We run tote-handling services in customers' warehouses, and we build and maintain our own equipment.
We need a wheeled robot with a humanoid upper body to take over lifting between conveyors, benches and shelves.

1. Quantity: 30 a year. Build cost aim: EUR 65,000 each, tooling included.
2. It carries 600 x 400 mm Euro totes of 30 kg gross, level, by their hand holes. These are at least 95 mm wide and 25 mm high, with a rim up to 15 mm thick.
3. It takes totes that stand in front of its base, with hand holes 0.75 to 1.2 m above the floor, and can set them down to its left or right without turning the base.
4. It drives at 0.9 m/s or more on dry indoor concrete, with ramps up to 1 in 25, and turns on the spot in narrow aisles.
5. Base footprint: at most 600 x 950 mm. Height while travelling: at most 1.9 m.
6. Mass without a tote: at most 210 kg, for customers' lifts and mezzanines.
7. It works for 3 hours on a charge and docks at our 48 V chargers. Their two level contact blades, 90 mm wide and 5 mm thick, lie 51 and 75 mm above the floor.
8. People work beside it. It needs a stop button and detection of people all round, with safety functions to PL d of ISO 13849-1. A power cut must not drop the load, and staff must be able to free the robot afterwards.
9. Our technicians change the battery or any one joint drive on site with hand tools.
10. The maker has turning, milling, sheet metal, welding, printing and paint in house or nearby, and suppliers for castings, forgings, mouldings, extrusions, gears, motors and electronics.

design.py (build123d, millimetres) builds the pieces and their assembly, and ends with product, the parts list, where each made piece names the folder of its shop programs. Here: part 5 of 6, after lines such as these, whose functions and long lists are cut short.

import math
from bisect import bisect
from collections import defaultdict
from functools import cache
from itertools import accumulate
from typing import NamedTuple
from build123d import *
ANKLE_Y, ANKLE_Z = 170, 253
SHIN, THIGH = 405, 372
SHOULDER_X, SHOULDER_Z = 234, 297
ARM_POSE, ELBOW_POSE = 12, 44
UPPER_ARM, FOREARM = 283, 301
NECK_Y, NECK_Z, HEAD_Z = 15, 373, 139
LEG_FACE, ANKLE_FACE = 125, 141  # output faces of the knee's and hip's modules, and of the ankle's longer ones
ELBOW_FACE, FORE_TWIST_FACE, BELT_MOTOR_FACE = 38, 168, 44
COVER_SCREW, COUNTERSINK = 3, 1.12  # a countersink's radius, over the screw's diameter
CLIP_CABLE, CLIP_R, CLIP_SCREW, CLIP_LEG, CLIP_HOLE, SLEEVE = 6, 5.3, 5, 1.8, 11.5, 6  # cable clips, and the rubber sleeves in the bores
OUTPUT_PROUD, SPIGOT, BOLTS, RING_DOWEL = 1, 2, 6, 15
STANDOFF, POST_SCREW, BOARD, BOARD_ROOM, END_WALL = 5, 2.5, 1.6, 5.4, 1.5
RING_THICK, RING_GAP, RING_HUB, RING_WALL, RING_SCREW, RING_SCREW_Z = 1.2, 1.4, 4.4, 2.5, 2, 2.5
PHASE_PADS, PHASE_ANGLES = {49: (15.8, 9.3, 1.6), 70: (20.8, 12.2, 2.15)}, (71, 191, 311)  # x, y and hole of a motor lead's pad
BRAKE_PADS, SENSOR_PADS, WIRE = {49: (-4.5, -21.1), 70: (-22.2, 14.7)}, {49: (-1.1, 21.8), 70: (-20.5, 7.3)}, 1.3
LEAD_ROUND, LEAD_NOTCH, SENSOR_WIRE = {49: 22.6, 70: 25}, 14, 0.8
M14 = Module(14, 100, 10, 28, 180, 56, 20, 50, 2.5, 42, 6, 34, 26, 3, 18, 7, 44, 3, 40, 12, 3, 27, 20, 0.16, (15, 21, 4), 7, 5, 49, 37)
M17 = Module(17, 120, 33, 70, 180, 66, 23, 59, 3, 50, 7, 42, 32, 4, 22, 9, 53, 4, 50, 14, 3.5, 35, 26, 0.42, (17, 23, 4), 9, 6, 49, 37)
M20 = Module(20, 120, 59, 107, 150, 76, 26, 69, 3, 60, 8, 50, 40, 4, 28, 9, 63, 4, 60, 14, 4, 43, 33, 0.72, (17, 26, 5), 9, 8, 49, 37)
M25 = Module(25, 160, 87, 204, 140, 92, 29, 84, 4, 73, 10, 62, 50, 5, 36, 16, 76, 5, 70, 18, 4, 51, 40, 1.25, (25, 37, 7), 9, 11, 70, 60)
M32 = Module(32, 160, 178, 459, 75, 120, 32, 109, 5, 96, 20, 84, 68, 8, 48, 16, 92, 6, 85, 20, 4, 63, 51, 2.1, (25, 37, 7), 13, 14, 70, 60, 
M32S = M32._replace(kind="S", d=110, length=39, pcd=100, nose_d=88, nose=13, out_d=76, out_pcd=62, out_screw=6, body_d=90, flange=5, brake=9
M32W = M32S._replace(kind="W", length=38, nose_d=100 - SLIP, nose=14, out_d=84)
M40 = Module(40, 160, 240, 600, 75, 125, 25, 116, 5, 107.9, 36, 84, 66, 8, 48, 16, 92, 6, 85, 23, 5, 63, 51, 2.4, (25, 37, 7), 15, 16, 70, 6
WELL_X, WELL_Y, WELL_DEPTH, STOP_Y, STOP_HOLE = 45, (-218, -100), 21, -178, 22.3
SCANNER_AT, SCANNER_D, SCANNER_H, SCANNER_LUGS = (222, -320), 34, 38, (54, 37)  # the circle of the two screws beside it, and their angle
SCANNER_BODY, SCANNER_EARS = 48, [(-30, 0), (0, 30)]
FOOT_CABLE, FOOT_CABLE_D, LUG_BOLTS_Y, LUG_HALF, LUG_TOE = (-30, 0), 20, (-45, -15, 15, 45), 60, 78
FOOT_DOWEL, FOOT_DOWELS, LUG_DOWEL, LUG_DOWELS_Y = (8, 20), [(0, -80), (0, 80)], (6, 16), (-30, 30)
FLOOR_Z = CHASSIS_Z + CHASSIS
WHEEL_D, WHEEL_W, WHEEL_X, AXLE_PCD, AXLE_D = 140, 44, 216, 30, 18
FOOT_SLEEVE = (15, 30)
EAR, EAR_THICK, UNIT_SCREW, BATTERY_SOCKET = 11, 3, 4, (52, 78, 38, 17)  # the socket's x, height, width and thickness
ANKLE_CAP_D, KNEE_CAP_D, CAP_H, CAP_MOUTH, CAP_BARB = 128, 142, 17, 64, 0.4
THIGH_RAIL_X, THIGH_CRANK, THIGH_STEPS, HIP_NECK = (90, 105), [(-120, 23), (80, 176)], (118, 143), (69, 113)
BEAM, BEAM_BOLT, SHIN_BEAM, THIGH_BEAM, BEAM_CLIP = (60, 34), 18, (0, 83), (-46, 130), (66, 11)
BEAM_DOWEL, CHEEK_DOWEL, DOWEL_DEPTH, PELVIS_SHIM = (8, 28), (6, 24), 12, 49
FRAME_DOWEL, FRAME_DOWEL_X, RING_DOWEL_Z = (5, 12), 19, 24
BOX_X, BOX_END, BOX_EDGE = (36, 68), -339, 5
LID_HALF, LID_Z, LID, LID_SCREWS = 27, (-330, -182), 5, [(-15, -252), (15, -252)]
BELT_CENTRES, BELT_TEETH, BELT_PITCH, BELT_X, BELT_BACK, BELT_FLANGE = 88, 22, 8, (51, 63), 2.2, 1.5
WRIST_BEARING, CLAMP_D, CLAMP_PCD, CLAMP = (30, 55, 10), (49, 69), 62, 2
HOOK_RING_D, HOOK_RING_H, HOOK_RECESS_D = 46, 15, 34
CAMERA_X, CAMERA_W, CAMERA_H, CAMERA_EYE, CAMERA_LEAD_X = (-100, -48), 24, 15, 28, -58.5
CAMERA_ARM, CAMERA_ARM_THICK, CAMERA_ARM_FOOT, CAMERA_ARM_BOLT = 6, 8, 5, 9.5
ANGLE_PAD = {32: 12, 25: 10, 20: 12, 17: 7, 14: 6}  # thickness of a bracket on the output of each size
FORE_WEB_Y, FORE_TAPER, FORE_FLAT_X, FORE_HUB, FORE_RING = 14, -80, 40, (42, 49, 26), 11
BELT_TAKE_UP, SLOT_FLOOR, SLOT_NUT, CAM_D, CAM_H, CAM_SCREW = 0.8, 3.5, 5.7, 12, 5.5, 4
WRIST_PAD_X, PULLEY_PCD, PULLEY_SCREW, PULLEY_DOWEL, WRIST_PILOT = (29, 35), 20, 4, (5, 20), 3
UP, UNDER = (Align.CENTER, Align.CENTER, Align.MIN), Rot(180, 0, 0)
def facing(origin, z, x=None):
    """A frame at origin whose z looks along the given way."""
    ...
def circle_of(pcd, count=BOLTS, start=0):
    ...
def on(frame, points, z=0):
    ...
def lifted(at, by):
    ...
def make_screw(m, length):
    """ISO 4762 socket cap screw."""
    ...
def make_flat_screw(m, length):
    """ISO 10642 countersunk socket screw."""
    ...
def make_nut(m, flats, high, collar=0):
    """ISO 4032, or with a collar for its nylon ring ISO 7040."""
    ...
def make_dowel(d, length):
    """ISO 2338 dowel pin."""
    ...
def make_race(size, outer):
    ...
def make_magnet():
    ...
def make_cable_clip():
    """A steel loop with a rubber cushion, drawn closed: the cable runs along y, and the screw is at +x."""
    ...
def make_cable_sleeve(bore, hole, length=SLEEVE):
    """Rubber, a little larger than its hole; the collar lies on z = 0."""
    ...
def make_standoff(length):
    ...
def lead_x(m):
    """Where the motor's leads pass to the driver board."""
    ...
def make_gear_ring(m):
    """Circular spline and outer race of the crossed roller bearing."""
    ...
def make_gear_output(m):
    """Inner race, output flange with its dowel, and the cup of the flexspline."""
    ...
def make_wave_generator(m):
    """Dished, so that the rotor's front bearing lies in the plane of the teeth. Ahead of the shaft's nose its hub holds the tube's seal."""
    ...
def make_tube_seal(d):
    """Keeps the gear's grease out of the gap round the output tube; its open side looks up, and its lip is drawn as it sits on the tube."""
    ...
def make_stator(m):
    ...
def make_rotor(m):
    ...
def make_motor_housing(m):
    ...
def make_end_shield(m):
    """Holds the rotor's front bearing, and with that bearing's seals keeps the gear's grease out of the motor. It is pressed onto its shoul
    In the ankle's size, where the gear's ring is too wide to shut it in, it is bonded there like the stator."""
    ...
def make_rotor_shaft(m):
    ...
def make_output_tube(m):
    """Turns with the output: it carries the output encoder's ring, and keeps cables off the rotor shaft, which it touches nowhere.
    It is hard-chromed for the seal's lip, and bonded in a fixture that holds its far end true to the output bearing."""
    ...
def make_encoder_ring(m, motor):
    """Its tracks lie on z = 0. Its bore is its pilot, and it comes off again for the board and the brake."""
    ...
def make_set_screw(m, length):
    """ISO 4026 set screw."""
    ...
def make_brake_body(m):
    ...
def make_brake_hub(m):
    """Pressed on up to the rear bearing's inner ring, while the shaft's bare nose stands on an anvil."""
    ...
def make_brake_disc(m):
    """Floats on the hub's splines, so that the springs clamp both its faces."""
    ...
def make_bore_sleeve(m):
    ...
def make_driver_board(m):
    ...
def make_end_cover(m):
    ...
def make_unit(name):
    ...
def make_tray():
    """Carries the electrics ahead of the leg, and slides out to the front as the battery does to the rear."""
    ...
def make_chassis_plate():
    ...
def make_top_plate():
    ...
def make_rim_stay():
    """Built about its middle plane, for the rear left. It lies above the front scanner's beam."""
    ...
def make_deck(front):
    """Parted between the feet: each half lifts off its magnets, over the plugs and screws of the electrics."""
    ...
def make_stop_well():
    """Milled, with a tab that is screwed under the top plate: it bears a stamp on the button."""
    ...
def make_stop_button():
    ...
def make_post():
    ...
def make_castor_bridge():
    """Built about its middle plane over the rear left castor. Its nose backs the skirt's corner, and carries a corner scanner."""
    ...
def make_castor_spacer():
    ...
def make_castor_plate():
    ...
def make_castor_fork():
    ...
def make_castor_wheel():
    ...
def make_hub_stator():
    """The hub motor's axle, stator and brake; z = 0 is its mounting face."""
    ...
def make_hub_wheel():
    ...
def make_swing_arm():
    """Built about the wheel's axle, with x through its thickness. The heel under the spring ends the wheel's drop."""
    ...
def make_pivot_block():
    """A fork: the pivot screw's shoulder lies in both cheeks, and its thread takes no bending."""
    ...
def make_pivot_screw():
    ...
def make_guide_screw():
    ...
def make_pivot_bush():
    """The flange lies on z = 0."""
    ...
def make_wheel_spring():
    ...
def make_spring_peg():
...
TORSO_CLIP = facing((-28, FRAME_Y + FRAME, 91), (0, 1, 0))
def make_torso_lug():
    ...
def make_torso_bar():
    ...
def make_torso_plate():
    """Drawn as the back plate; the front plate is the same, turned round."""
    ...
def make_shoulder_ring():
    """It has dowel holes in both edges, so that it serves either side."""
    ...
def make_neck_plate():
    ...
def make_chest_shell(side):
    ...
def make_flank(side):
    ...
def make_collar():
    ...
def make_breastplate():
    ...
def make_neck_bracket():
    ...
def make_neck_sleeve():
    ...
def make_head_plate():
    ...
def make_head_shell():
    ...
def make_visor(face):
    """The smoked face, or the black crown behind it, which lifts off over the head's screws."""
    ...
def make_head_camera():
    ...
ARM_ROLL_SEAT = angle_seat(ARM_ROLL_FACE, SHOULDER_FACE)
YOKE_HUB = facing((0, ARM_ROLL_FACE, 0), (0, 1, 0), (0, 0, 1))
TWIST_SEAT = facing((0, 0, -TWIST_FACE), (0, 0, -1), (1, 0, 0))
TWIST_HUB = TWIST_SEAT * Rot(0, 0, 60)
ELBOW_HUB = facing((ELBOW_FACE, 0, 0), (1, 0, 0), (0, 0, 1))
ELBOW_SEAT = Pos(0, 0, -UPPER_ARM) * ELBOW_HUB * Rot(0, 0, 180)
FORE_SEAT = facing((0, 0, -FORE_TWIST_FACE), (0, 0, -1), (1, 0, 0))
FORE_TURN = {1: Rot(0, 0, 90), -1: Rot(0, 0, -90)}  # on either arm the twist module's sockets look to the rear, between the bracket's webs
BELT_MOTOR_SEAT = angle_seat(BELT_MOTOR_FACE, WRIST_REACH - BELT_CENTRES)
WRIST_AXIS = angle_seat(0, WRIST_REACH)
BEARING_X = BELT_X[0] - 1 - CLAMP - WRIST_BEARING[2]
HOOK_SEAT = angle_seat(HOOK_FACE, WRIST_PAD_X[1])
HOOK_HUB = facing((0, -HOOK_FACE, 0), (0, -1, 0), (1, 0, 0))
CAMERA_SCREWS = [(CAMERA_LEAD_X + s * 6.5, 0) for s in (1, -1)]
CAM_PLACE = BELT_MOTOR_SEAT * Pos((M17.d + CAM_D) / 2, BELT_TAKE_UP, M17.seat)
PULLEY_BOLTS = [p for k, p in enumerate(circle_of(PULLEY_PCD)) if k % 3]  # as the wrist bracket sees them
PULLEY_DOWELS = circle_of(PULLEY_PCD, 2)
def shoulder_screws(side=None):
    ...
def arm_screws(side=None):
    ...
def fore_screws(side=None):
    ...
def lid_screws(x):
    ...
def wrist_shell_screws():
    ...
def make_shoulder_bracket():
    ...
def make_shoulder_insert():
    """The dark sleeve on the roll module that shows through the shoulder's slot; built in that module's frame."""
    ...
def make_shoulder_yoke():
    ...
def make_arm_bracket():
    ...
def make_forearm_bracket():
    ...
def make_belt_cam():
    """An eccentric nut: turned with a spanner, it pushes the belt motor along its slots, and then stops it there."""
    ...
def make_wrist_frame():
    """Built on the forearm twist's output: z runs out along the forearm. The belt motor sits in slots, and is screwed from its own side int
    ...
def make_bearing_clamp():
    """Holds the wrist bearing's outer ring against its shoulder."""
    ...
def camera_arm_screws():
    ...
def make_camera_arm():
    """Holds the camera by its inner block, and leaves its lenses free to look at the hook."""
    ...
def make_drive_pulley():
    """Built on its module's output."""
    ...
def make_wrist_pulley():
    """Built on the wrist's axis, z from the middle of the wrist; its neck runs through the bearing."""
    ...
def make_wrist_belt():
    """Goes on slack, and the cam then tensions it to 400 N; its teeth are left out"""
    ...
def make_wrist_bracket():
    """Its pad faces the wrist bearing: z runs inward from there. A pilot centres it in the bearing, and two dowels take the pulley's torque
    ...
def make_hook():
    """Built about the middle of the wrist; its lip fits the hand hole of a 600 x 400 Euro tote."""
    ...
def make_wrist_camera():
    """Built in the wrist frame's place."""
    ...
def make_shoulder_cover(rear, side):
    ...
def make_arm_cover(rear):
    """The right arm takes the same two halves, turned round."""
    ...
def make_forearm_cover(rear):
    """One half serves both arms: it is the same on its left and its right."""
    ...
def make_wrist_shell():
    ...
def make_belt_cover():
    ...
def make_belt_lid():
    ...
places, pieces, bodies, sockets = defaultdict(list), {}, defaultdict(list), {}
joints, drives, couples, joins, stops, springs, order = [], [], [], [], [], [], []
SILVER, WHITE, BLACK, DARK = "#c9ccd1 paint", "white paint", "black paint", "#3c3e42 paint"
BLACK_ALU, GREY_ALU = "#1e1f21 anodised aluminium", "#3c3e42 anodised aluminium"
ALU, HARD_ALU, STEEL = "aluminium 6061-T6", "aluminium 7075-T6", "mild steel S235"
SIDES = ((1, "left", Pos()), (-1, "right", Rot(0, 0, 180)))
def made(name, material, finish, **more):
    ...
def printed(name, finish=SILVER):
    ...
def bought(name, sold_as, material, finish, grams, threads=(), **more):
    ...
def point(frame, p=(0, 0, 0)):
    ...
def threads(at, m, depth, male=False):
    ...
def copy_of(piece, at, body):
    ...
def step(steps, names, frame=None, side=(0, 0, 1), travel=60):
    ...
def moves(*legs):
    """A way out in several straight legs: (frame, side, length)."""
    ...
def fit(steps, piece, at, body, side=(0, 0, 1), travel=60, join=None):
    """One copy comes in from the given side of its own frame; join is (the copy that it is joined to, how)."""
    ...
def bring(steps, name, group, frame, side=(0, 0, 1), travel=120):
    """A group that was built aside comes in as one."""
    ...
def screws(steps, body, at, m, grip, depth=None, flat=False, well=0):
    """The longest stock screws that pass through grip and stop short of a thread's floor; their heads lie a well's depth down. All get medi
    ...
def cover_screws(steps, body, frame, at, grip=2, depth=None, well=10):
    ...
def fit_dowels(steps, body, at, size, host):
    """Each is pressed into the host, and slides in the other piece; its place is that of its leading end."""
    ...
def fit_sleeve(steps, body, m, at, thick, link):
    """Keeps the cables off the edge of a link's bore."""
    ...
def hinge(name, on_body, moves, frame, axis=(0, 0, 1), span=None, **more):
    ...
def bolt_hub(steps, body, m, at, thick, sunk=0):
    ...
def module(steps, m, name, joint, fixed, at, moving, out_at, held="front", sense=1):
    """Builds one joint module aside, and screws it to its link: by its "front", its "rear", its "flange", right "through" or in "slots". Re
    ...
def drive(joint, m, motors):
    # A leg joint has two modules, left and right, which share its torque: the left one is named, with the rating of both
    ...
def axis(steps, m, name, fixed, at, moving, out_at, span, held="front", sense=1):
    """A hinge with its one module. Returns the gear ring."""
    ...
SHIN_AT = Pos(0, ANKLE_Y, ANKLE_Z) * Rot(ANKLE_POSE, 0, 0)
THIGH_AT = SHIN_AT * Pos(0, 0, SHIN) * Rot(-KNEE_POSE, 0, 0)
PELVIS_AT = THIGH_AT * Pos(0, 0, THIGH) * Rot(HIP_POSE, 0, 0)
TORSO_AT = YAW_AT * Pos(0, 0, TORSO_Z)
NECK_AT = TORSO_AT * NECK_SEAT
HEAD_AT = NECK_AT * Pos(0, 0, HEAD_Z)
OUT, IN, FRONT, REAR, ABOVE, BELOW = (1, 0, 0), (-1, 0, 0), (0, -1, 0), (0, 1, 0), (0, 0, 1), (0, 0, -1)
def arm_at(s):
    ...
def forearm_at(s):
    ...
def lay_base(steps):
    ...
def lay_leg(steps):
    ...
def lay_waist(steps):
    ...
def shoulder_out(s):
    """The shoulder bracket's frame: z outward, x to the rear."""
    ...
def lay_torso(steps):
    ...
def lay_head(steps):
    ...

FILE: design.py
def lay_arm(steps, s, side, turn):
    shoulder, yoke, upper, fore, wrist, palm, hand, pulley = (f"{side} {n}" for n in ("shoulder", "yoke", "upper arm", "forearm", "wrist", "wrist bracket", "hook", "wrist pulley"))
    out, arm, forearm = shoulder_out(s), arm_at(s), forearm_at(s)
    bracket = fit(steps, made("Shoulder bracket", HARD_ALU, GREY_ALU), out, shoulder, travel=20)
    bolt_hub(steps, shoulder, M25, out, ANGLE_PAD[25])
    fit_sleeve(steps, shoulder, M25, out, ANGLE_PAD[25], bracket)
    gear = axis(steps, M25, f"{side} shoulder roll", shoulder, out * ARM_ROLL_SEAT, yoke, arm * YOKE_HUB, (-15 - ARM_POSE, 150 - ARM_POSE), sense=-s)  # inward only with the arm raised
    fit(steps, printed("Shoulder insert", DARK), out * ARM_ROLL_SEAT, shoulder, BELOW, 100, (gear, "glue"))
    bench = []
    fit(bench, made("Shoulder yoke", HARD_ALU, "aluminium"), arm, yoke)
    axis(bench, M20, f"{side} arm twist", yoke, arm * TWIST_SEAT, upper, arm * turn * TWIST_HUB, (-150, 150), "rear", s)
    bracket = fit(bench, made("Arm bracket", HARD_ALU, "aluminium"), arm * turn, upper, BELOW, 20)
    bolt_hub(bench, upper, M20, arm * turn * TWIST_HUB, ANGLE_PAD[20])
    fit_sleeve(bench, upper, M20, arm * turn * TWIST_HUB, ANGLE_PAD[20], bracket)
    axis(bench, M20, f"{side} elbow", upper, arm * turn * ELBOW_SEAT, fore, forearm * turn * ELBOW_HUB, (-ELBOW_POSE, 125 - ELBOW_POSE), sense=-s)
    for rear in (1, -1):
        fit(bench, printed(f"Arm cover {'A' if rear > 0 else 'B'}"), arm * turn, upper, (0, rear, 0), 60)
    cover_screws(bench, upper, arm, arm_screws(), depth=7)
    lower, frame = [], forearm * turn * FORE_SEAT
    fit(lower, made("Forearm bracket", HARD_ALU, "aluminium"), forearm * turn, fore)
    axis(lower, M17, f"{side} forearm twist", fore, frame * FORE_TURN[s], wrist, frame, (-150, 150), "rear", s)
    plate = fit(lower, made("Wrist frame", HARD_ALU, GREY_ALU), frame, wrist, travel=20)
    bolt_hub(lower, wrist, M17, frame, ANGLE_PAD[17])
    fit_sleeve(lower, wrist, M17, frame, ANGLE_PAD[17], plate)
    motor_at, pivot, pitch = frame * BELT_MOTOR_SEAT, frame * WRIST_AXIS, f"{side} wrist pitch"
    hinge(pitch, wrist, palm, pivot, (0, 0, -s), (-60, 60))
    hinge(pulley, wrist, pulley, motor_at, (0, 0, -s))
    drive(pitch, M17, [module(lower, M17, pitch, pulley, wrist, motor_at, pulley, motor_at, "slots", -s)])
    driver = fit(lower, made("Drive pulley", HARD_ALU, "aluminium"), motor_at, pulley, travel=20)
    bolt_hub(lower, pulley, M17, motor_at, BELT_X[1] - BELT_MOTOR_FACE, 8)
    races = [copy_of(bought(f"Wrist bearing {ring} ring", "crossed roller bearing 30 x 55 x 10, sealed", "bearing steel", "bright steel", 60), pivot * Pos(0, 0, BEARING_X), body)
             for ring, body in (("outer", wrist), ("inner", palm))]
    step(lower, races, pivot, travel=20)
    joins.append([races[0], plate, "press"])
    clamp = pivot * Pos(0, 0, BEARING_X + WRIST_BEARING[2])
    fit(lower, made("Bearing clamp", "stainless steel 304", "stainless steel"), clamp, wrist, travel=20)
    screws(lower, wrist, on(clamp, circle_of(CLAMP_PCD), CLAMP), COVER_SCREW, CLAMP, flat=True)
    band = fit(lower, bought("Wrist belt", f"carbon-cord timing belt 8M, 12 wide, endless, {2 * BELT_CENTRES + BELT_TEETH * BELT_PITCH} long", "polyurethane", "black rubber", 20),
               pivot * Pos(-BELT_CENTRES / 2, 0, 0), wrist, travel=15)
    driven = fit(lower, made("Wrist pulley", HARD_ALU, "aluminium"), pivot, palm, travel=30, join=(races[1], "press"))
    couples.append({"follows": pulley, "drive": pitch, "between": [driver, driven], "belt": band})
    cam = bought("Belt cam", f"eccentric adjusting nut M{CAM_SCREW}, {CAM_D} across, throw {BELT_TAKE_UP}", "steel", "blackened steel", 4, threads([Pos(0, 0, CAM_H)], CAM_SCREW, CAM_H))
    fit(lower, cam, frame * CAM_PLACE * UNDER, wrist, travel=30)
    screws(lower, wrist, lifted([frame * CAM_PLACE], M17.nose), CAM_SCREW, M17.nose, CAM_H)
    fit(lower, made("Camera arm", ALU, GREY_ALU), frame, wrist, IN, 20)
    cover_screws(lower, wrist, frame, camera_arm_screws(), CAMERA_ARM_FOOT, 6, 0)
    fit(lower, printed("Wrist shell"), forearm * turn, wrist, IN, 150)
    cover_screws(lower, wrist, forearm * turn, wrist_shell_screws(), depth=6)
    fit(lower, bought("Wrist camera", "short-range depth camera, GMSL2 with power over one coax, 12 V 1.5 W", "aluminium case with optics", "#26272a plastic", 45, threads(on(Pos(), CAMERA_SCREWS), COVER_SCREW, 7)), frame, wrist, BELOW, 20)
    screws(lower, wrist, on(frame, CAMERA_SCREWS, CAMERA_ARM_THICK), COVER_SCREW, CAMERA_ARM_THICK, 7, flat=True)
    centre, tip = forearm * Pos(0, 0, -FOREARM) * Rot(0, 90 - 90 * s, 0), []
    pad = centre * facing((WRIST_PAD_X[1], 0, 0), IN, FRONT)
    bracket = fit(tip, made("Wrist bracket", HARD_ALU, GREY_ALU), pad, palm)
    fit_dowels(tip, palm, on(pad * UNDER, PULLEY_DOWELS, WRIST_PAD_X[0] - WRIST_PAD_X[1]), PULLEY_DOWEL, bracket)
    axis(tip, M14, f"{side} wrist yaw", palm, pad * HOOK_SEAT, hand, centre * HOOK_HUB, (-60, 60), sense=s)
    tool = fit(tip, made("Hook", HARD_ALU, BLACK_ALU), centre, hand, FRONT, 15)
    bolt_hub(tip, hand, M14, centre * HOOK_HUB, HOOK_RING_H - 5)
    bring(lower, f"{side} hand", tip, centre, IN, 20)
    screws(lower, palm, on(pad * Pos(0, 0, WRIST_PAD_X[1] - BELT_X[1] + 8) * UNDER, PULLEY_BOLTS), PULLEY_SCREW, BELT_X[1] - 8 - BEARING_X, 9)
    fit(lower, printed("Belt cover"), forearm * turn, wrist, OUT, 40)
    fit(lower, printed("Belt lid", "#9a9da2 paint"), forearm * turn, wrist, OUT, 20)
    screws(lower, wrist, [forearm * turn * p for p in lid_screws(BOX_X[1] + LID - 3.5)], COVER_SCREW, BOX_X[1] + LID - 3.5 - BELT_MOTOR_FACE + OUTPUT_PROUD, M17.nose)
    bring(bench, f"{side} forearm", lower, forearm * turn, OUT, 8)
    bolt_hub(bench, fore, M20, forearm * turn * ELBOW_HUB, FORE_HUB[1] - ELBOW_FACE, 4.5)
    fit(bench, printed("Forearm lower cover"), forearm, fore, REAR, 60)
    bench.append({"put": [copy_of(printed("Forearm upper cover"), forearm, fore)], "path": moves((forearm, FRONT, 40), (arm, FRONT, 80))})
    cover_screws(bench, fore, forearm, fore_screws(), depth=6)
    bring(steps, f"{side} arm", bench, arm, REAR, 20)
    bolt_hub(steps, yoke, M25, arm * YOKE_HUB, ANGLE_PAD[25])
    for rear in (1, -1):
        fit(steps, printed(f"Shoulder {'rear' if rear > 0 else 'front'} cover {side}"), arm, yoke, (0, rear, 0), 90)
    cover_screws(steps, yoke, arm, [p for p in shoulder_screws() if p.position.X * s > 0], depth=6)
    cover_screws(steps, yoke, arm, [p for p in shoulder_screws() if p.position.X * s < 0], depth=6)
    inner = steps.pop()  # these come in through the gap between arm and chest
    steps.append({"put": inner["put"], "path": [[round(inner["travel"] * v, 3) for v in inner["from"]], [0, 150, 0]]})
    return {"on": tool, "at": point(centre, (-65, 88, 0)), "payload_kg": 15}


def lay_out():
    steps = []
    for lay in (lay_base, lay_leg, lay_waist, lay_torso, lay_head):
        lay(steps)
    hooks = [lay_arm(steps, *side) for side in SIDES]
    order.extend(steps)
    return hooks


# ================================================================ cables
def via(body, frame, *points, side=1):
    return [(body, Vector(point(frame, (side * x, y, z)))) for x, y, z in points]


def plug(name, sideways=False, lane=0):
    """The last two points of a lead to the socket on a module's driver board; it comes in from behind, or through the rim."""
    body, at, m = sockets[name]
    x, z = -m.board_d / 2, m.board - BOARD
    return via(body, at, *(((x - 5, lane, z - 3), (x + 2.3, lane, z - 3)) if sideways else ((x + 5.5, lane, z - 10), (x + 5.5, lane, z - 5.7))))


def onward(name, sideways=False, lane=2):
    """The first two points of the lead that goes on from that socket to the next module."""
    return plug(name, sideways, lane)[::-1]


def cable(d, *runs, colour="black"):
    spots = [spot for run in runs for spot in run]
    ahead = [(b - a).normalized() for (_, a), (_, b) in zip(spots, spots[1:])]
    ways = [(a + b).normalized() for a, b in zip(ahead[:1] + ahead, ahead + ahead[-1:])]
    return {"d": d, "finish": f"{colour} rubber", "through": [[body, [round(v, 1) for v in p], [round(v, 3) for v in w]] for (body, p), w in zip(spots, ways)]}


def module_leads(body, at, m):
    """The three phases and the thermistor's pair, through the hole in the housing and round outside the encoder ring to their pads; and the brake's pair."""
    level, r = m.board + STANDOFF - m.wire / 2 - 0.05, LEAD_ROUND[m.board_d]

    def to_pad(x, y):
        turn = math.degrees(math.atan2(-y, x)) % 360 - 180
        count = max(round(abs(turn) / 25), 1)
        arc = [(*circle_of(2 * r, 1, 180 + turn * k / (count + 0.6))[0], level) for k in range(1, count + 1)]
        return [*arc, (x, -y, level - 1), (x, -y, m.board)]

    def from_stator(x, y):
        coil, x = -m.gap_d / 2 - 1, x + lead_x(m)
        start = [(coil, y, m.wall + 2), (x - 0.3, y, m.wall + 0.5)] if coil < lead_x(m) - 1 else [(x, y, m.wall + 1)]
        return [*start, (x, y, m.wall - 2), (x, y, level + 3), (x + 0.2 * (-r - x), 1.3 * y, level)]
    pads = [point(Rot(0, 0, a), PHASE_PADS[m.board_d][:2])[:2] for a in PHASE_ANGLES]
    out = [cable(m.wire, via(body, at, *from_stator(*circle_of(1.2 * m.wire, 1, turn)[0]), *to_pad(*pad)), colour="red") for pad, turn in zip(pads, (240, 120, 0))]
    out.append(cable(SENSOR_WIRE, via(body, at, *from_stator(-0.9 * m.wire, 0), *to_pad(*SENSOR_PADS[m.board_d]))))
    x, y = BRAKE_PADS[m.board_d]
    return out + [cable(WIRE, via(body, at, (0.9 * x, -0.9 * y, m.board + STANDOFF), (x, -y, m.board + 2), (x, -y, m.board)))]


def base_cables():
    def run(*points, side=1):
        return via("base", Pos(), *points, side=side)
    x, z = BATTERY_SOCKET[0], FLOOR_Z + BATTERY_SOCKET[1]
    # The plugs of the tray lie on top or at its sides, under the front deck. The battery's leads arch over from its plug, so that it can be drawn.
    out = [cable(8, run((x + dx, -63, z), (x + dx, -110, z), (x + dx, -152, z + 10), (x + dx, -177, z - 4), (x + dx, -180, 89)), colour=colour) for dx, colour in ((-8, "red"), (8, "black"))]
    out += [cable(d, run((x, -178, 89), (x, -181, 101), (x, -197, 111), (x, -213, 100), (x, -216, 86))) for d, x in ((5, -23), (4, 27))]  # base computer: 24 V, and its buses
    (x, y), r = SCANNER_AT, SCANNER_BODY / 2
    out += [cable(7, run((0, -375, 68), (-5, -335, 88), (-30, -260, 106), (-46, -200, 112), (-48, -176, 103), (-48, -170, 89))),  # charging contact
            cable(4, run((0, -326, 124), (13, -298, 114), (17, -270, 86))),  # the three scanners' data and warning fields to the base computer
            cable(4, run((x - r, y, 120), (180, y + 2, 120), (140, -308, 119), (100, -297, 114), (82, -288, 88), (68, -280, 63))),
            cable(4, run((r - x, -y, 120), (-180, -y - 2, 120), (-112, 278, 118), (-88, 215, 108), (-88, 150, 58), (-88, 100, 46), (-88, -100, 44), (-92, -190, 48), (-68, -225, 63))),
            cable(4, run((10, -328, 124), (40, -300, 124), (100, -240, 124), (136, -110, 125), (138, 100, 122), (146, 175, 128), (147, 205, 130))),  # their supply, and two outputs each to the safety controller
            cable(4, run((x - r, y, 132), (180, y + 6, 132), (156, -220, 126), (143, -110, 129), (145, 100, 129), (154, 175, 133), (155, 205, 136))),
            cable(4, run((r - x, -y, 132), (-180, 4 - y, 132), (-120, 362, 128), (0, 370, 134), (120, 362, 128), (155, 335, 132), (158, 305, 136))),
            cable(4, run((0, STOP_Y, 107), (4, -172, 97), (16, -154, 100), (28, -128, 128), (66, -98, 136), (91, -62, 138), (92, 122, 124), (110, 175, 130), (120, 205, 136))),  # stop button
            cable(3, run(point(Rot(0, 0, 180) * RELEASE_PLACE, (0, 0, -32)), (53, 355, 111), (60, 330, 134), (72, 305, 141), (88, 290, 140), (105, 285, 138))),  # release button
            cable(3, run(point(Rot(0, 0, 180) * RESET_PLACE, (0, 0, -32)), (-53, 355, 111), (-48, 335, 134), (-25, 305, 145), (40, 280, 144), (85, 274, 140), (105, 273, 138))),  # reset button
            cable(3, run((55, -225, 86), (58, -222, 100), (85, -200, 116), (128, -110, 118), (132, -62, 117), (133, 100, 116), (137, 175, 122), (139, 205, 124))),  # watchdog, stop request and reset state
            cable(6, run((131, 205, 136), (120, 165, 110), (96, 148, 99), (87, 122, 93), (88, 10, 94), (87, -62, 98), (88, -110, 92), (84, -145, 82), (68, -156, 78))),  # coils of contactors and relays, their mirror contacts, and 24 V
            cable(4, run((0, 375, 108), (0, 352, 118), (0, 322, 138), (0, 250, 138), (0, 80, 138), (-4, -10, 137), (-10, -80, 137), (-22, -125, 112), (-25, -135, 89))),  # main switch
            cable(4, run((0, 375, 62), (1, 363, 62), (5, 345, 69), (9, 338, 87), (13, 338, 110), (14, 331, 130), (14, 313, 136), (14, 290, 137), (14, 80, 137), (12, -10, 136), (8, -80, 136), (-4, -125, 112), (-7, -135, 89))),  # pack socket
            cable(5, run((-165, 175, 142), (-130, 158, 123), (-96, 146, 100), (-87, 122, 93), (-88, 10, 94), (-87, -62, 98), (-88, -110, 92), (-84, -145, 82), (-68, -156, 78)))]  # braking resistor
    for s, side, _ in SIDES:
        out.append(cable(6, run((68, -130, 70), (85, -100, 62), (88, -50, 56), (102, -18, 54), (108, 3, 54), side=s)))  # wheel driver
        out.append(cable(6, run((108, 58, 66), (106, 46, 92), (104, 12, 104), (112, -20, 88), (138, -14, 74), side=s),
                         via(f"{side} swing arm", Pos(), (164, 0, WHEEL_D / 2), (188, 0, WHEEL_D / 2), side=s)))  # hub motor, encoder and brake, with a loop for the wheel's travel
    return out


def leg_cables(s, side):
    """From module to module, with a bight in the shin and one in the knee guard; the hip is crossed through its bore."""
    x, front, back = BEAM_CLIP[0], SHIN_BEAM[0] - BEAM[0] / 2 - CLIP_R, THIGH_BEAM[0] + BEAM[0] / 2 + CLIP_R
    foot = via("base", Pos(), (60, -135, 89), (66, -128, 100), (82, -102, 108), (87, -62, 114), (86, 70, 134), (74, 125, 139), (66, 158, 140), (65, 170, 156), (65, 170, 178), (64, 170, 191), side=s)
    ankle = via("base", Pos(0, ANKLE_Y, ANKLE_Z), (50, 12 * s, -52), (28, 30 * s, -44), side=s)
    shin = via("shin", SHIN_AT, (6, -46, -22), (20, -56, -6), (40, -52, 16), (54, -38, 48), (x, front, 76), (x, front, 88), (x, front, 104), (72, 5, 160), (72, 25, 205), (68, -25, 275), (64, -12, 325), (50, 0, 349), (26, 0, 352), side=s)
    thigh = via("thigh", THIGH_AT, (7, 42, 18), (14, 38, 46), (26, 6, 62), (38, -62, 62), (62, -50, 92), (x, back, 110), (x, back, 133), (x, back, 149), (70, -12, 175), (70, -25, 240), (66, -10, 298), side=s)
    hip = THIGH_AT * Pos(0, 0, THIGH)
    # The two trunks pass each other in the gap between the hip modules, so that each has its whole width for the turn into its bore.
    turn = via("thigh", hip, (3, 7 * s, -32), (-7, 7 * s, -23), (-8.5, 6 * s, -11), (0, 4 * s, -0.5), (12, 3.2 * s, 2), (40, 0, 0), side=s)
    pelvis = turn + via("pelvis", PELVIS_AT, (138, 0, 0), (161, 14, 14), (162, 44, 42), (146, 59, 56), side=s)
    out = [cable(6, foot, ankle, plug(f"{side} ankle", True)), cable(6, onward(f"{side} ankle"), shin, plug(f"{side} knee", True)),
           cable(6, onward(f"{side} knee"), thigh, via("thigh", hip, (57, 0, -52), (30, 5, -48), side=s), plug(f"{side} hip", True))]
    if s > 0:
        return out + [cable(6, onward("left hip", lane=-6), pelvis, via("pelvis", PELVIS_AT, (118, 64, 54), (70, 62, 53), (22, 52, 57)), plug("waist yaw", True, 3)),
                      cable(5, onward("waist yaw", True, -3), via("pelvis", PELVIS_AT, (-4, 60, 52), (0, 110, 51), (0, 156, 56)), plug("waist roll", True))]
    # The waist loop is 430 long between its clips; full yaw, roll and pitch together take 400.
    loop = (via("pelvis", PELVIS_AT, (-130, 63, 65), (-124, 70, 77)) + via("pelvis", PELVIS_AT * PELVIS_CLIP, *[(0, y, CLIP_R) for y in (9, -9)]) + via("pelvis", PELVIS_AT, (-124, 74, 126), (-118, 104, 158), (-104, 160, 150), (-84, 205, 168))
            + via("torso", TORSO_AT, (-52, 212, -14), (-34, 165, 14), (-29, 108, 24), (-28, 72, 45)) + via("torso", TORSO_AT * TORSO_CLIP, *[(0, y, CLIP_R) for y in (20, 8, -14)]))
    return out + [cable(6, onward("right hip", lane=-6), pelvis, loop)]


def upper_cables():
    def torso(*points):
        return via("torso", TORSO_AT, *points)

    def up_the_neck(x):
        return torso((x, NECK_Y, 296), (x, NECK_Y, 308)) + via("neck", NECK_AT, (x, 0, 0), (x, 0, 14), (x - 12, -8, 65))
    return [cable(5, torso((-50, 76, 105), (-64, 70, 93), (-82, 44, 96), (-84, 22, 92), (-83, 8, 70), (-86, 0, 8), (-78, 0, -15)), plug("torso pitch")),
            cable(3, torso((-20, 14, 92), (-20, 36, 106), (-20, 56, 125))),  # inertial sensor
            cable(3.5, torso((-12, 74, 215), (-12, 66, 258), (-18, 30, 280)), plug("neck yaw", lane=2)),
            cable(3.5, onward("neck yaw", lane=-2), torso((-11, 14, 285)), up_the_neck(-1.4), via("neck", NECK_AT, (-40, -4, 100)), plug("neck pitch")),
            cable(2.5, torso((2, 74, 215), (2, 66, 258), (2, 30, 278)), up_the_neck(1.9), via("neck", NECK_AT, (-42, -12, 100)),
                  via("head", HEAD_AT, (-42, -36, -10), (-30, -52, 55), (-20, -62, 78), (-20, -72, 82)))]  # head camera


def arm_cables(s, side):
    """One lead from each module to the next, through the bores, and beside them the camera's coaxial cable."""
    arm, forearm = arm_at(s), forearm_at(s)

    def ways(y):
        return (via("torso", TORSO_AT, (28 + 2 * y, 74, 215), (32 + 2 * y, 68, 258), (38 + y, 32, 280), side=s),
                via("torso", TORSO_AT, (56, y, 294), (76, y, SHOULDER_Z), (160, y, SHOULDER_Z), side=s) + via(f"{side} shoulder", shoulder_out(s), (1, y, 5), (-10, y, 17), (-28, y, 20)),
                via(f"{side} yoke", arm, (-18, y - 55, -30), (0, y - 40, -56), side=s),
                via(f"{side} yoke", arm, (0, y, -70), (0, y, -84)) + via(f"{side} upper arm", arm, (0, y, -160), (0, y, -178), (-6, 14 + y, -207), (-22, 2 + y, -240), (-39, y, -247.5), side=s),
                via(f"{side} forearm", forearm, (-51.7, y, 0), (-51.5, y, -20), (-47, y, -38), (-36, y, -58), side=s),
                via(f"{side} forearm", forearm, (0, y, -86), (0, y, -100)) + via(f"{side} wrist", forearm, (1, y, -166), (-0.5, y, -175), (-9, y, -181), (-22, y, -181), side=s))

    def past(y):
        return via(f"{side} upper arm", arm, (-48.5, y, -251.5), (-51.6, y, -264), side=s)
    chest, shoulder, _, upper, fore, wrist = ways(-1.9)
    bight = via(f"{side} yoke", arm, (-20, -63, -25), (-2, -56, -62), side=s) + via(f"{side} yoke", arm, (-14, -20, -62))  # 15 longer than the raised arm needs, so that it bends on 20 or more
    # The yaw module's plug swings with the wrist pitch; the bight under the wrist shell pays out for its whole range.
    loop = (via(f"{side} wrist", forearm, (-24, 19, -185), (-10, 31, -198), (-8, 30, -222), (-7, 21, -234), (-5, 8, -256), side=s)
            + via(f"{side} wrist bracket", forearm, (0, 18, -269), (8, 45, -267), (14, 58, -280), (18, 52, -296), side=s))
    out = [cable(5, chest, via("torso", TORSO_AT, (52, 10, 269), side=s), plug(f"{side} shoulder pitch", lane=3 * s)),
           cable(5, onward(f"{side} shoulder pitch", lane=-3 * s), via("torso", TORSO_AT, (53, -3, 275), side=s), shoulder, via(f"{side} shoulder", shoulder_out(s), (-38, 0, 21)), plug(f"{side} shoulder roll", True)),
           cable(4, onward(f"{side} shoulder roll"), bight, plug(f"{side} arm twist", lane=2.5)),
           cable(4, onward(f"{side} arm twist", lane=-2.5), via(f"{side} yoke", arm, (-10, 0, -59)), upper, past(-1.9), fore, via(f"{side} forearm", forearm, (-22, 14, -67), (-7, 32, -80), side=s), plug(f"{side} forearm twist", True, 2.5 * s)),
           cable(2.5, upper[-1:], plug(f"{side} elbow", True, 1.9 * s)),  # the elbow's tail: the trunk itself runs past
           cable(4, onward(f"{side} forearm twist", True, -2.5 * s), via(f"{side} forearm", forearm, (4, 31, -81), (2, 14, -70), side=s), wrist, plug(f"{side} wrist pitch", True, -2.5 * s)),
           cable(3.5, onward(f"{side} wrist pitch", True, 2.5 * s), loop, plug(f"{side} wrist yaw"))]
    chest, shoulder, yoke, upper, fore, wrist = ways(2.4)
    return out + [cable(2.5, chest, shoulder, via(f"{side} yoke", arm, (-42, -53, -8), side=s), yoke, via(f"{side} yoke", arm, (0, -10, -60)), upper, past(2.4),
                        fore, via(f"{side} forearm", forearm, (-10, 2.4, -66), side=s), wrist,
                        via(f"{side} wrist", forearm, (-42, 0, -178.2), (CAMERA_LEAD_X + 7, 0, -180), (CAMERA_LEAD_X, 0, -176), (CAMERA_LEAD_X, 0, -168), side=s))]


def lay_cables():
    limbs = [c for s, side, _ in SIDES for c in leg_cables(s, side) + arm_cables(s, side)]
    return base_cables() + upper_cables() + limbs + [c for socket in sockets.values() for c in module_leads(*socket)]


def both_arms(pitch, roll, twist, elbow, fore_twist=0, wrist_pitch=0, wrist_yaw=0):
    names = ("shoulder pitch", "shoulder roll", "arm twist", "elbow", "forearm twist", "wrist pitch", "wrist yaw")
    return {f"{side} {name}": value for _, side, _ in SIDES for name, value in zip(names, (pitch, roll, twist, elbow, fore_twist, wrist_pitch, wrist_yaw))}


SHOW = [{"move": {"roll": 300, "neck pitch": 15, **both_arms(27, 13, 6, -5, -27, 22, -17)}, "seconds": 1.2},
        {"move": {"ankle": 23, "knee": 27, "hip": 26, "torso pitch": 7, **both_arms(68, 7, 1, -13, -16, 19, -17)}, "seconds": 1.3},
        {"move": both_arms(65, 2, 3, -6, -14, 14, -10), "seconds": 0.6},
        {"move": {"ankle": -38, "knee": -76, "hip": -38, "torso pitch": 0, "neck pitch": 0, **both_arms(25, 4, 4, 6, -17, 14, -8)}, "seconds": 1.6},
        {"move": {"waist yaw": 50, "waist roll": 3, "neck yaw": 25, **both_arms(39, 6, 3, 13, -16, -6, -7)}, "seconds": 1.3}]


if __name__ == "__main__":
    hooks = lay_out()
    assembly = Compound(children=[
        *[at * make_chassis_plate() for at in places["Chassis plate"]],  # Chassis plate
        *[at * make_castor_bridge() for at in places["Castor bridge"]],  # Castor bridge
        *[at * make_castor_spacer() for at in places["Castor spacer"]],  # Castor spacer
        *[at * make_castor_plate() for at in places["Castor plate"]],  # Castor plate
        *[at * make_castor_fork() for at in places["Castor fork"]],  # Castor fork
        *[at * make_castor_wheel() for at in places["Castor wheel"]],  # Castor wheel
        *[at * make_swing_arm() for at in places["Swing arm"]],  # Swing arm
        *[at * make_pivot_bush() for at in places["Pivot bush"]],  # Pivot bush
        *[at * make_hub_stator() for at in places["Hub stator"]],  # Hub stator
        *[at * make_hub_wheel() for at in places["Hub wheel"]],  # Hub wheel
        *[at * make_pivot_block() for at in places["Pivot block"]],  # Pivot block
        *[at * make_pivot_screw() for at in places["Pivot screw"]],  # Pivot screw
        *[at * make_wheel_spring() for at in places["Wheel spring"]],  # Wheel spring
        *[at * make_unit("Wheel driver") for at in places["Wheel driver"]],  # Wheel driver
        *[at * make_guide_screw() for at in places["Guide screw"]],  # Guide screw
        *[at * make_post() for at in places["Post"]],  # Post
        *[at * make_unit("Battery") for at in places["Battery"]],  # Battery
        *[at * make_skirt_stay() for at in places["Skirt stay"]],  # Skirt stay
        *[at * make_top_plate() for at in places["Top plate"]],  # Top plate
        *[at * make_rim_stay() for at in places["Rim stay"]],  # Rim stay
        *[at * make_spring_peg() for at in places["Spring peg"]],  # Spring peg
        *[at * make_unit("Safety controller") for at in places["Safety controller"]],  # Safety controller
        *[at * make_unit("Braking resistor") for at in places["Braking resistor"]],  # Braking resistor
        *[at * make_tray() for at in places["Tray"]],  # Tray
        *[at * make_unit("Power unit") for at in places["Power unit"]],  # Power unit
        *[at * make_unit("Base computer") for at in places["Base computer"]],  # Base computer
        *[at * make_unit("Charging contact") for at in places["Charging contact"]],  # Charging contact
        *[at * make_ranger_post() for at in places["Scanner post"]],  # Scanner post
        *[at * make_ranger() for at in places["Front scanner"]],  # Front scanner
        *[at * make_skirt_end(True) for at in places["Skirt front"]],  # Skirt front
        *[at * make_scanner_window() for at in places["Scanner window"]],  # Scanner window
        *[at * make_skirt_side() for at in places["Skirt side"]],  # Skirt side
        *[at * make_skirt_corner(1) for at in places["Skirt corner"]],  # Skirt corner
        *[at * make_skirt_corner(-1) for at in places["Skirt scanner corner"]],  # Skirt scanner corner
        *[at * make_corner_scanner() for at in places["Corner scanner"]],  # Corner scanner
        *[at * make_skirt_end(False) for at in places["Skirt rear"]],  # Skirt rear
        *[at * make_main_switch() for at in places["Main switch"]],  # Main switch
        *[at * make_main_switch() for at in places["Release button"]],  # Release button
        *[at * make_main_switch() for at in places["Reset button"]],  # Reset button
        *[at * make_main_switch() for at in places["Pack socket"]],  # Pack socket
        *[at * make_panel_nut() for at in places["Panel nut"]],  # Panel nut
        *[at * make_deck(True) for at in places["Deck"]],  # Deck
        *[at * make_deck(False) for at in places["Rear deck"]],  # Rear deck
        *[at * make_stop_well() for at in places["Stop well"]],  # Stop well
        *[at * make_stop_button() for at in places["Stop button"]],  # Stop button
        *[at * make_foot_lug() for at in places["Foot lug"]],  # Foot lug
        *[at * make_gear_ring(M40) for at in places["Gear ring 40"]],  # Gear ring 40
        *[at * make_gear_output(M40) for at in places["Gear output 40"]],  # Gear output 40
        *[at * make_wave_generator(M40) for at in places["Wave generator 40"]],  # Wave generator 40
        *[at * make_rotor_shaft(M40) for at in places["Rotor shaft 40"]],  # Rotor shaft 40
        *[at * make_rotor(M40) for at in places["Rotor 40"]],  # Rotor 40
        *[at * make_motor_housing(M40) for at in places["Motor housing 40"]],  # Motor housing 40
        *[at * make_stator(M40) for at in places["Stator 40"]],  # Stator 40
        *[at * make_end_shield(M40) for at in places["End shield 40"]],  # End shield 40
        *[at * make_brake_disc(M40) for at in places["Brake disc 40"]],  # Brake disc 40
        *[at * make_brake_hub(M40) for at in places["Brake hub 40"]],  # Brake hub 40
        *[at * make_brake_body(M40) for at in places["Brake body 40"]],  # Brake body 40
        *[at * make_output_tube(M40) for at in places["Output tube 40"]],  # Output tube 40
        *[at * make_end_cover(M40) for at in places["End cover 40"]],  # End cover 40
        *[at * make_standoff(18) for at in places["Standoff 18"]],  # Standoff 18
        *[at * make_gear_ring(M32) for at in places["Gear ring 32"]],  # Gear ring 32
        *[at * make_gear_output(M32) for at in places["Gear output 32"]],  # Gear output 32
        *[at * make_wave_generator(M32) for at in places["Wave generator 32"]],  # Wave generator 32
        *[at * make_rotor_shaft(M32) for at in places["Rotor shaft 32"]],  # Rotor shaft 32
        *[at * make_rotor(M32) for at in places["Rotor 32"]],  # Rotor 32
        *[at * make_motor_housing(M32) for at in places["Motor housing 32"]],  # Motor housing 32
        *[at * make_stator(M32) for at in places["Stator 32"]],  # Stator 32
        *[at * make_end_shield(M32) for at in places["End shield 32"]],  # End shield 32
        *[at * make_race(M25.bearing, True) for at in places["Bearing 25x37 outer ring"]],  # Bearing 25x37 outer ring
        *[at * make_race(M25.bearing, False) for at in places["Bearing 25x37 inner ring"]],  # Bearing 25x37 inner ring
        *[at * make_brake_disc(M32) for at in places["Brake disc 32"]],  # Brake disc 32
        *[at * make_brake_hub(M32) for at in places["Brake hub 32"]],  # Brake hub 32
        *[at * make_brake_body(M32) for at in places["Brake body 32"]],  # Brake body 32
        *[at * make_standoff(16) for at in places["Standoff 16"]],  # Standoff 16
        *[at * make_output_tube(M32) for at in places["Output tube 32"]],  # Output tube 32
        *[at * make_encoder_ring(M25, True) for at in places["Motor encoder ring 23"]],  # Motor encoder ring 23
        *[at * make_driver_board(M25) for at in places["Driver board 70"]],  # Driver board 70
        *[at * make_encoder_ring(M25, False) for at in places["Output encoder ring 18"]],  # Output encoder ring 18
        *[at * make_end_cover(M32) for at in places["End cover 32"]],  # End cover 32
        *[at * make_foot_plate(1) for at in places["Foot plate left"]],  # Foot plate left
        *[at * make_cable_sleeve(FOOT_SLEEVE[0], FOOT_CABLE_D, FOOT_SLEEVE[1]) for at in places["Foot sleeve"]],  # Foot sleeve
        *[at * make_foot_plate(-1) for at in places["Foot plate right"]],  # Foot plate right
        *[at * make_shin_plate() for at in places["Shin plate"]],  # Shin plate
        *[at * make_beam(LEG_FACE) for at in places["Shin beam"]],  # Shin beam
        *[at * make_shim(False) for at in places["Beam shim"]],  # Beam shim
        *[at * make_cable_clip() for at in places["Cable clip"]],  # Cable clip
        *[at * make_shin_cover(True) for at in places["Shin front cover"]],  # Shin front cover
        *[at * make_shin_cover(False) for at in places["Shin back cover"]],  # Shin back cover
        *[at * make_knee_hood(1) for at in places["Knee hood left"]],  # Knee hood left
        *[at * make_knee_hood(-1) for at in places["Knee hood right"]],  # Knee hood right

        *[at * make_thigh_plate(1) for at in places["Thigh plate left"]],  # Thigh plate left
        *[at * make_thigh_plate(-1) for at in places["Thigh plate right"]],  # Thigh plate right
        *[at * make_beam(THIGH_RAIL_X[0], True) for at in places["Thigh beam"]],  # Thigh beam
        *[at * make_knee_cover(False) for at in places["Knee back cover"]],  # Knee back cover
        *[at * make_knee_cover(True) for at in places["Knee guard"]],  # Knee guard
        *[at * make_thigh_cover(True) for at in places["Thigh front cover"]],  # Thigh front cover
        *[at * make_thigh_cover(False) for at in places["Thigh back cover"]],  # Thigh back cover
        *[at * make_joint_cap(ANKLE_CAP_D) for at in places["Ankle cap"]],  # Ankle cap
        *[at * make_joint_cap(KNEE_CAP_D) for at in places["Knee cap"]],  # Knee cap
        *[at * make_pelvis_cheek() for at in places["Pelvis cheek"]],  # Pelvis cheek
        *[at * make_bore_sleeve(M25) for at in places["Cable sleeve 16"]],  # Cable sleeve 16
        *[at * make_pelvis_plate() for at in places["Pelvis plate"]],  # Pelvis plate
        *[at * make_shim(True) for at in places["Pelvis shim"]],  # Pelvis shim
        *[at * make_hip_cover() for at in places["Hip cover"]],  # Hip cover
        *[at * make_roll_mount() for at in places["Roll mount"]],  # Roll mount
        *[at * make_gear_ring(M32S) for at in places["Gear ring 32S"]],  # Gear ring 32S
        *[at * make_gear_output(M32S) for at in places["Gear output 32S"]],  # Gear output 32S
        *[at * make_wave_generator(M32S) for at in places["Wave generator 32S"]],  # Wave generator 32S
        *[at * make_rotor_shaft(M32S) for at in places["Rotor shaft 32S"]],  # Rotor shaft 32S
        *[at * make_rotor(M32S) for at in places["Rotor 32S"]],  # Rotor 32S
        *[at * make_motor_housing(M32S) for at in places["Motor housing 32S"]],  # Motor housing 32S
        *[at * make_stator(M32S) for at in places["Stator 32S"]],  # Stator 32S
        *[at * make_end_shield(M32S) for at in places["End shield 32S"]],  # End shield 32S
        *[at * make_brake_disc(M32S) for at in places["Brake disc 32S"]],  # Brake disc 32S
        *[at * make_brake_hub(M32S) for at in places["Brake hub 32S"]],  # Brake hub 32S
        *[at * make_brake_body(M32S) for at in places["Brake body 32S"]],  # Brake body 32S
        *[at * make_standoff(12) for at in places["Standoff 12"]],  # Standoff 12
        *[at * make_output_tube(M32S) for at in places["Output tube 32S"]],  # Output tube 32S
        *[at * make_end_cover(M32S) for at in places["End cover 32S"]],  # End cover 32S
        *[at * make_gear_ring(M32W) for at in places["Gear ring 32W"]],  # Gear ring 32W
        *[at * make_gear_output(M32W) for at in places["Gear output 32W"]],  # Gear output 32W
        *[at * make_wave_generator(M32W) for at in places["Wave generator 32W"]],  # Wave generator 32W
        *[at * make_motor_housing(M32W) for at in places["Motor housing 32W"]],  # Motor housing 32W
        *[at * make_roll_cover() for at in places["Roll cover"]],  # Roll cover
        *[at * make_waist_ring() for at in places["Waist ring"]],  # Waist ring
        *[at * make_waist_yoke() for at in places["Waist yoke"]],  # Waist yoke
        *[at * make_waist_cover() for at in places["Waist cover"]],  # Waist cover
        *[at * make_torso_lug() for at in places["Torso lug"]],  # Torso lug
        *[at * make_torso_bar() for at in places["Torso bar"]],  # Torso bar
        *[at * make_unit("Inertial sensor") for at in places["Inertial sensor"]],  # Inertial sensor
        *[at * make_torso_plate() for at in places["Torso plate"]],  # Torso plate
        *[at * make_shoulder_ring() for at in places["Shoulder ring"]],  # Shoulder ring
        *[at * make_gear_ring(M25) for at in places["Gear ring 25"]],  # Gear ring 25
        *[at * make_gear_output(M25) for at in places["Gear output 25"]],  # Gear output 25
        *[at * make_wave_generator(M25) for at in places["Wave generator 25"]],  # Wave generator 25
        *[at * make_rotor_shaft(M25) for at in places["Rotor shaft 25"]],  # Rotor shaft 25
        *[at * make_rotor(M25) for at in places["Rotor 25"]],  # Rotor 25
        *[at * make_tube_seal(18) for at in places["Tube seal 18"]],  # Tube seal 18
        *[at * make_motor_housing(M25) for at in places["Motor housing 25"]],  # Motor housing 25
        *[at * make_stator(M25) for at in places["Stator 25"]],  # Stator 25
        *[at * make_end_shield(M25) for at in places["End shield 25"]],  # End shield 25
        *[at * make_brake_disc(M25) for at in places["Brake disc 25"]],  # Brake disc 25
        *[at * make_brake_hub(M25) for at in places["Brake hub 25"]],  # Brake hub 25
        *[at * make_brake_body(M25) for at in places["Brake body 25"]],  # Brake body 25
        *[at * make_output_tube(M25) for at in places["Output tube 25"]],  # Output tube 25
        *[at * make_end_cover(M25) for at in places["End cover 25"]],  # End cover 25
        *[at * make_neck_plate() for at in places["Neck plate"]],  # Neck plate
        *[at * make_gear_ring(M14) for at in places["Gear ring 14"]],  # Gear ring 14
        *[at * make_gear_output(M14) for at in places["Gear output 14"]],  # Gear output 14
        *[at * make_wave_generator(M14) for at in places["Wave generator 14"]],  # Wave generator 14
        *[at * make_rotor_shaft(M14) for at in places["Rotor shaft 14"]],  # Rotor shaft 14
        *[at * make_rotor(M14) for at in places["Rotor 14"]],  # Rotor 14
        *[at * make_tube_seal(9) for at in places["Tube seal 9"]],  # Tube seal 9
        *[at * make_motor_housing(M14) for at in places["Motor housing 14"]],  # Motor housing 14
        *[at * make_stator(M14) for at in places["Stator 14"]],  # Stator 14
        *[at * make_end_shield(M14) for at in places["End shield 14"]],  # End shield 14
        *[at * make_race(M14.bearing, True) for at in places["Bearing 15x21 outer ring"]],  # Bearing 15x21 outer ring
        *[at * make_race(M14.bearing, False) for at in places["Bearing 15x21 inner ring"]],  # Bearing 15x21 inner ring
        *[at * make_brake_disc(M14) for at in places["Brake disc 14"]],  # Brake disc 14
        *[at * make_brake_hub(M14) for at in places["Brake hub 14"]],  # Brake hub 14
        *[at * make_brake_body(M14) for at in places["Brake body 14"]],  # Brake body 14
        *[at * make_standoff(10) for at in places["Standoff 10"]],  # Standoff 10
        *[at * make_output_tube(M14) for at in places["Output tube 14"]],  # Output tube 14
        *[at * make_encoder_ring(M14, True) for at in places["Motor encoder ring 13"]],  # Motor encoder ring 13
        *[at * make_driver_board(M20) for at in places["Driver board 49"]],  # Driver board 49
        *[at * make_encoder_ring(M14, False) for at in places["Output encoder ring 9"]],  # Output encoder ring 9
        *[at * make_end_cover(M14) for at in places["End cover 14"]],  # End cover 14
        *[at * make_unit("Chest computer") for at in places["Chest computer"]],  # Chest computer
        *[at * make_flank(1) for at in places["Flank left"]],  # Flank left
        *[at * make_flank(-1) for at in places["Flank right"]],  # Flank right
        *[at * make_chest_shell(1) for at in places["Back shell"]],  # Back shell
        *[at * make_chest_shell(-1) for at in places["Chest shell"]],  # Chest shell
        *[at * make_collar() for at in places["Collar"]],  # Collar
        *[at * make_magnet() for at in places["Magnet"]],  # Magnet
        *[at * make_breastplate() for at in places["Breastplate"]],  # Breastplate
        *[at * make_neck_bracket() for at in places["Neck bracket"]],  # Neck bracket
        *[at * make_bore_sleeve(M14) for at in places["Cable sleeve 7"]],  # Cable sleeve 7
        *[at * make_neck_sleeve() for at in places["Neck sleeve"]],  # Neck sleeve
        *[at * make_head_plate() for at in places["Head plate"]],  # Head plate
        *[at * make_head_shell() for at in places["Head shell"]],  # Head shell
        *[at * make_head_camera() for at in places["Head camera"]],  # Head camera
        *[at * make_visor(True) for at in places["Visor"]],  # Visor
        *[at * make_visor(False) for at in places["Crown"]],  # Crown
        *[at * make_shoulder_bracket() for at in places["Shoulder bracket"]],  # Shoulder bracket
        *[at * make_shoulder_insert() for at in places["Shoulder insert"]],  # Shoulder insert
        *[at * make_shoulder_yoke() for at in places["Shoulder yoke"]],  # Shoulder yoke
        *[at * make_gear_ring(M20) for at in places["Gear ring 20"]],  # Gear ring 20
        *[at * make_gear_output(M20) for at in places["Gear output 20"]],  # Gear output 20
        *[at * make_wave_generator(M20) for at in places["Wave generator 20"]],  # Wave generator 20
        *[at * make_rotor_shaft(M20) for at in places["Rotor shaft 20"]],  # Rotor shaft 20
        *[at * make_rotor(M20) for at in places["Rotor 20"]],  # Rotor 20
        *[at * make_motor_housing(M20) for at in places["Motor housing 20"]],  # Motor housing 20
        *[at * make_stator(M20) for at in places["Stator 20"]],  # Stator 20
        *[at * make_end_shield(M20) for at in places["End shield 20"]],  # End shield 20
        *[at * make_race(M20.bearing, True) for at in places["Bearing 17x26 outer ring"]],  # Bearing 17x26 outer ring
        *[at * make_race(M20.bearing, False) for at in places["Bearing 17x26 inner ring"]],  # Bearing 17x26 inner ring
        *[at * make_brake_disc(M20) for at in places["Brake disc 20"]],  # Brake disc 20
        *[at * make_brake_hub(M20) for at in places["Brake hub 20"]],  # Brake hub 20
        *[at * make_brake_body(M20) for at in places["Brake body 20"]],  # Brake body 20
        *[at * make_output_tube(M20) for at in places["Output tube 20"]],  # Output tube 20
        *[at * make_encoder_ring(M17, True) for at in places["Motor encoder ring 15"]],  # Motor encoder ring 15
        *[at * make_encoder_ring(M17, False) for at in places["Output encoder ring 11"]],  # Output encoder ring 11
        *[at * make_end_cover(M20) for at in places["End cover 20"]],  # End cover 20
        *[at * make_arm_bracket() for at in places["Arm bracket"]],  # Arm bracket
        *[at * make_bore_sleeve(M17) for at in places["Cable sleeve 9"]],  # Cable sleeve 9
        *[at * make_arm_cover(1) for at in places["Arm cover A"]],  # Arm cover A
        *[at * make_arm_cover(-1) for at in places["Arm cover B"]],  # Arm cover B
        *[at * make_forearm_bracket() for at in places["Forearm bracket"]],  # Forearm bracket
        *[at * make_gear_ring(M17) for at in places["Gear ring 17"]],  # Gear ring 17
        *[at * make_gear_output(M17) for at in places["Gear output 17"]],  # Gear output 17
        *[at * make_wave_generator(M17) for at in places["Wave generator 17"]],  # Wave generator 17
        *[at * make_rotor_shaft(M17) for at in places["Rotor shaft 17"]],  # Rotor shaft 17
        *[at * make_rotor(M17) for at in places["Rotor 17"]],  # Rotor 17
        *[at * make_tube_seal(11) for at in places["Tube seal 11"]],  # Tube seal 11
        *[at * make_motor_housing(M17) for at in places["Motor housing 17"]],  # Motor housing 17
        *[at * make_stator(M17) for at in places["Stator 17"]],  # Stator 17
        *[at * make_end_shield(M17) for at in places["End shield 17"]],  # End shield 17
        *[at * make_race(M17.bearing, True) for at in places["Bearing 17x23 outer ring"]],  # Bearing 17x23 outer ring
        *[at * make_race(M17.bearing, False) for at in places["Bearing 17x23 inner ring"]],  # Bearing 17x23 inner ring
        *[at * make_brake_disc(M17) for at in places["Brake disc 17"]],  # Brake disc 17
        *[at * make_brake_hub(M17) for at in places["Brake hub 17"]],  # Brake hub 17
        *[at * make_brake_body(M17) for at in places["Brake body 17"]],  # Brake body 17
        *[at * make_output_tube(M17) for at in places["Output tube 17"]],  # Output tube 17
        *[at * make_end_cover(M17) for at in places["End cover 17"]],  # End cover 17
        *[at * make_wrist_frame() for at in places["Wrist frame"]],  # Wrist frame
        *[at * make_drive_pulley() for at in places["Drive pulley"]],  # Drive pulley
        *[at * make_race(WRIST_BEARING, True) for at in places["Wrist bearing outer ring"]],  # Wrist bearing outer ring
        *[at * make_race(WRIST_BEARING, False) for at in places["Wrist bearing inner ring"]],  # Wrist bearing inner ring
        *[at * make_bearing_clamp() for at in places["Bearing clamp"]],  # Bearing clamp
        *[at * make_wrist_belt() for at in places["Wrist belt"]],  # Wrist belt
        *[at * make_belt_cam() for at in places["Belt cam"]],  # Belt cam
        *[at * make_wrist_pulley() for at in places["Wrist pulley"]],  # Wrist pulley
        *[at * make_camera_arm() for at in places["Camera arm"]],  # Camera arm
        *[at * make_wrist_shell() for at in places["Wrist shell"]],  # Wrist shell
        *[at * make_wrist_camera() for at in places["Wrist camera"]],  # Wrist camera
        *[at * make_wrist_bracket() for at in places["Wrist bracket"]],  # Wrist bracket
        *[at * make_hook() for at in places["Hook"]],  # Hook
        *[at * make_belt_cover() for at in places["Belt cover"]],  # Belt cover
        *[at * make_belt_lid() for at in places["Belt lid"]],  # Belt lid
        *[at * make_forearm_cover(1) for at in places["Forearm lower cover"]],  # Forearm lower cover
        *[at * make_forearm_cover(-1) for at in places["Forearm upper cover"]],  # Forearm upper cover
        *[at * make_shoulder_cover(1, 1) for at in places["Shoulder rear cover left"]],  # Shoulder rear cover left
        *[at * make_shoulder_cover(-1, 1) for at in places["Shoulder front cover left"]],  # Shoulder front cover left
        *[at * make_shoulder_cover(1, -1) for at in places["Shoulder rear cover right"]],  # Shoulder rear cover right
        *[at * make_shoulder_cover(-1, -1) for at in places["Shoulder front cover right"]],  # Shoulder front cover right
        *[at * make_nut(3, 5.5, 2.4) for at in places["Nut M3"]],  # Nut M3
        *[at * make_nut(10, 16, 8.4, 3) for at in places["Nut M10"]],  # Nut M10
        *[at * make_dowel(*FRAME_DOWEL) for at in places["Dowel 5x12"]],  # Dowel 5x12
        *[at * make_dowel(*PULLEY_DOWEL) for at in places["Dowel 5x20"]],  # Dowel 5x20
        *[at * make_dowel(*LUG_DOWEL) for at in places["Dowel 6x16"]],  # Dowel 6x16
        *[at * make_dowel(*CHEEK_DOWEL) for at in places["Dowel 6x24"]],  # Dowel 6x24
        *[at * make_dowel(*FOOT_DOWEL) for at in places["Dowel 8x20"]],  # Dowel 8x20
        *[at * make_dowel(*BEAM_DOWEL) for at in places["Dowel 8x28"]],  # Dowel 8x28
        *[at * make_set_screw(RING_SCREW, RING_WALL) for at in places["Set screw M2"]],  # Set screw M2
        *[at * make_screw(2.5, 8) for at in places["Screw M2.5x8"]],  # Screw M2.5x8
        *[at * make_flat_screw(2.5, 10) for at in places["Flat screw M2.5x10"]],  # Flat screw M2.5x10
        *[at * make_screw(2.5, 10) for at in places["Screw M2.5x10"]],  # Screw M2.5x10
        *[at * make_screw(3, 6) for at in places["Screw M3x6"]],  # Screw M3x6
        *[at * make_flat_screw(3, 8) for at in places["Flat screw M3x8"]],  # Flat screw M3x8
        *[at * make_screw(3, 8) for at in places["Screw M3x8"]],  # Screw M3x8
        *[at * make_flat_screw(3, 10) for at in places["Flat screw M3x10"]],  # Flat screw M3x10
        *[at * make_screw(3, 10) for at in places["Screw M3x10"]],  # Screw M3x10
        *[at * make_screw(3, 12) for at in places["Screw M3x12"]],  # Screw M3x12
        *[at * make_flat_screw(3, 14) for at in places["Flat screw M3x14"]],  # Flat screw M3x14
        *[at * make_screw(3, 14) for at in places["Screw M3x14"]],  # Screw M3x14
        *[at * make_screw(3, 30) for at in places["Screw M3x30"]],  # Screw M3x30
        *[at * make_screw(3, 35) for at in places["Screw M3x35"]],  # Screw M3x35
        *[at * make_screw(4, 8) for at in places["Screw M4x8"]],  # Screw M4x8
        *[at * make_screw(4, 12) for at in places["Screw M4x12"]],  # Screw M4x12
        *[at * make_screw(4, 14) for at in places["Screw M4x14"]],  # Screw M4x14
        *[at * make_screw(4, 16) for at in places["Screw M4x16"]],  # Screw M4x16
        *[at * make_screw(4, 18) for at in places["Screw M4x18"]],  # Screw M4x18
        *[at * make_flat_screw(4, 20) for at in places["Flat screw M4x20"]],  # Flat screw M4x20
        *[at * make_screw(4, 25) for at in places["Screw M4x25"]],  # Screw M4x25
        *[at * make_screw(4, 45) for at in places["Screw M4x45"]],  # Screw M4x45
        *[at * make_screw(5, 8) for at in places["Screw M5x8"]],  # Screw M5x8
        *[at * make_screw(5, 12) for at in places["Screw M5x12"]],  # Screw M5x12
        *[at * make_screw(5, 16) for at in places["Screw M5x16"]],  # Screw M5x16
        *[at * make_screw(5, 18) for at in places["Screw M5x18"]],  # Screw M5x18
        *[at * make_flat_screw(5, 22) for at in places["Flat screw M5x22"]],  # Flat screw M5x22
        *[at * make_screw(5, 22) for at in places["Screw M5x22"]],  # Screw M5x22
        *[at * make_screw(5, 28) for at in places["Screw M5x28"]],  # Screw M5x28
        *[at * make_screw(5, 35) for at in places["Screw M5x35"]],  # Screw M5x35
        *[at * make_screw(5, 45) for at in places["Screw M5x45"]],  # Screw M5x45
        *[at * make_screw(6, 16) for at in places["Screw M6x16"]],  # Screw M6x16
        *[at * make_flat_screw(6, 20) for at in places["Flat screw M6x20"]],  # Flat screw M6x20
        *[at * make_screw(6, 20) for at in places["Screw M6x20"]],  # Screw M6x20
        *[at * make_flat_screw(6, 25) for at in places["Flat screw M6x25"]],  # Flat screw M6x25
        *[at * make_screw(6, 28) for at in places["Screw M6x28"]],  # Screw M6x28
        *[at * make_screw(6, 35) for at in places["Screw M6x35"]],  # Screw M6x35
        *[at * make_screw(8, 16) for at in places["Screw M8x16"]],  # Screw M8x16
        *[at * make_screw(8, 18) for at in places["Screw M8x18"]],  # Screw M8x18
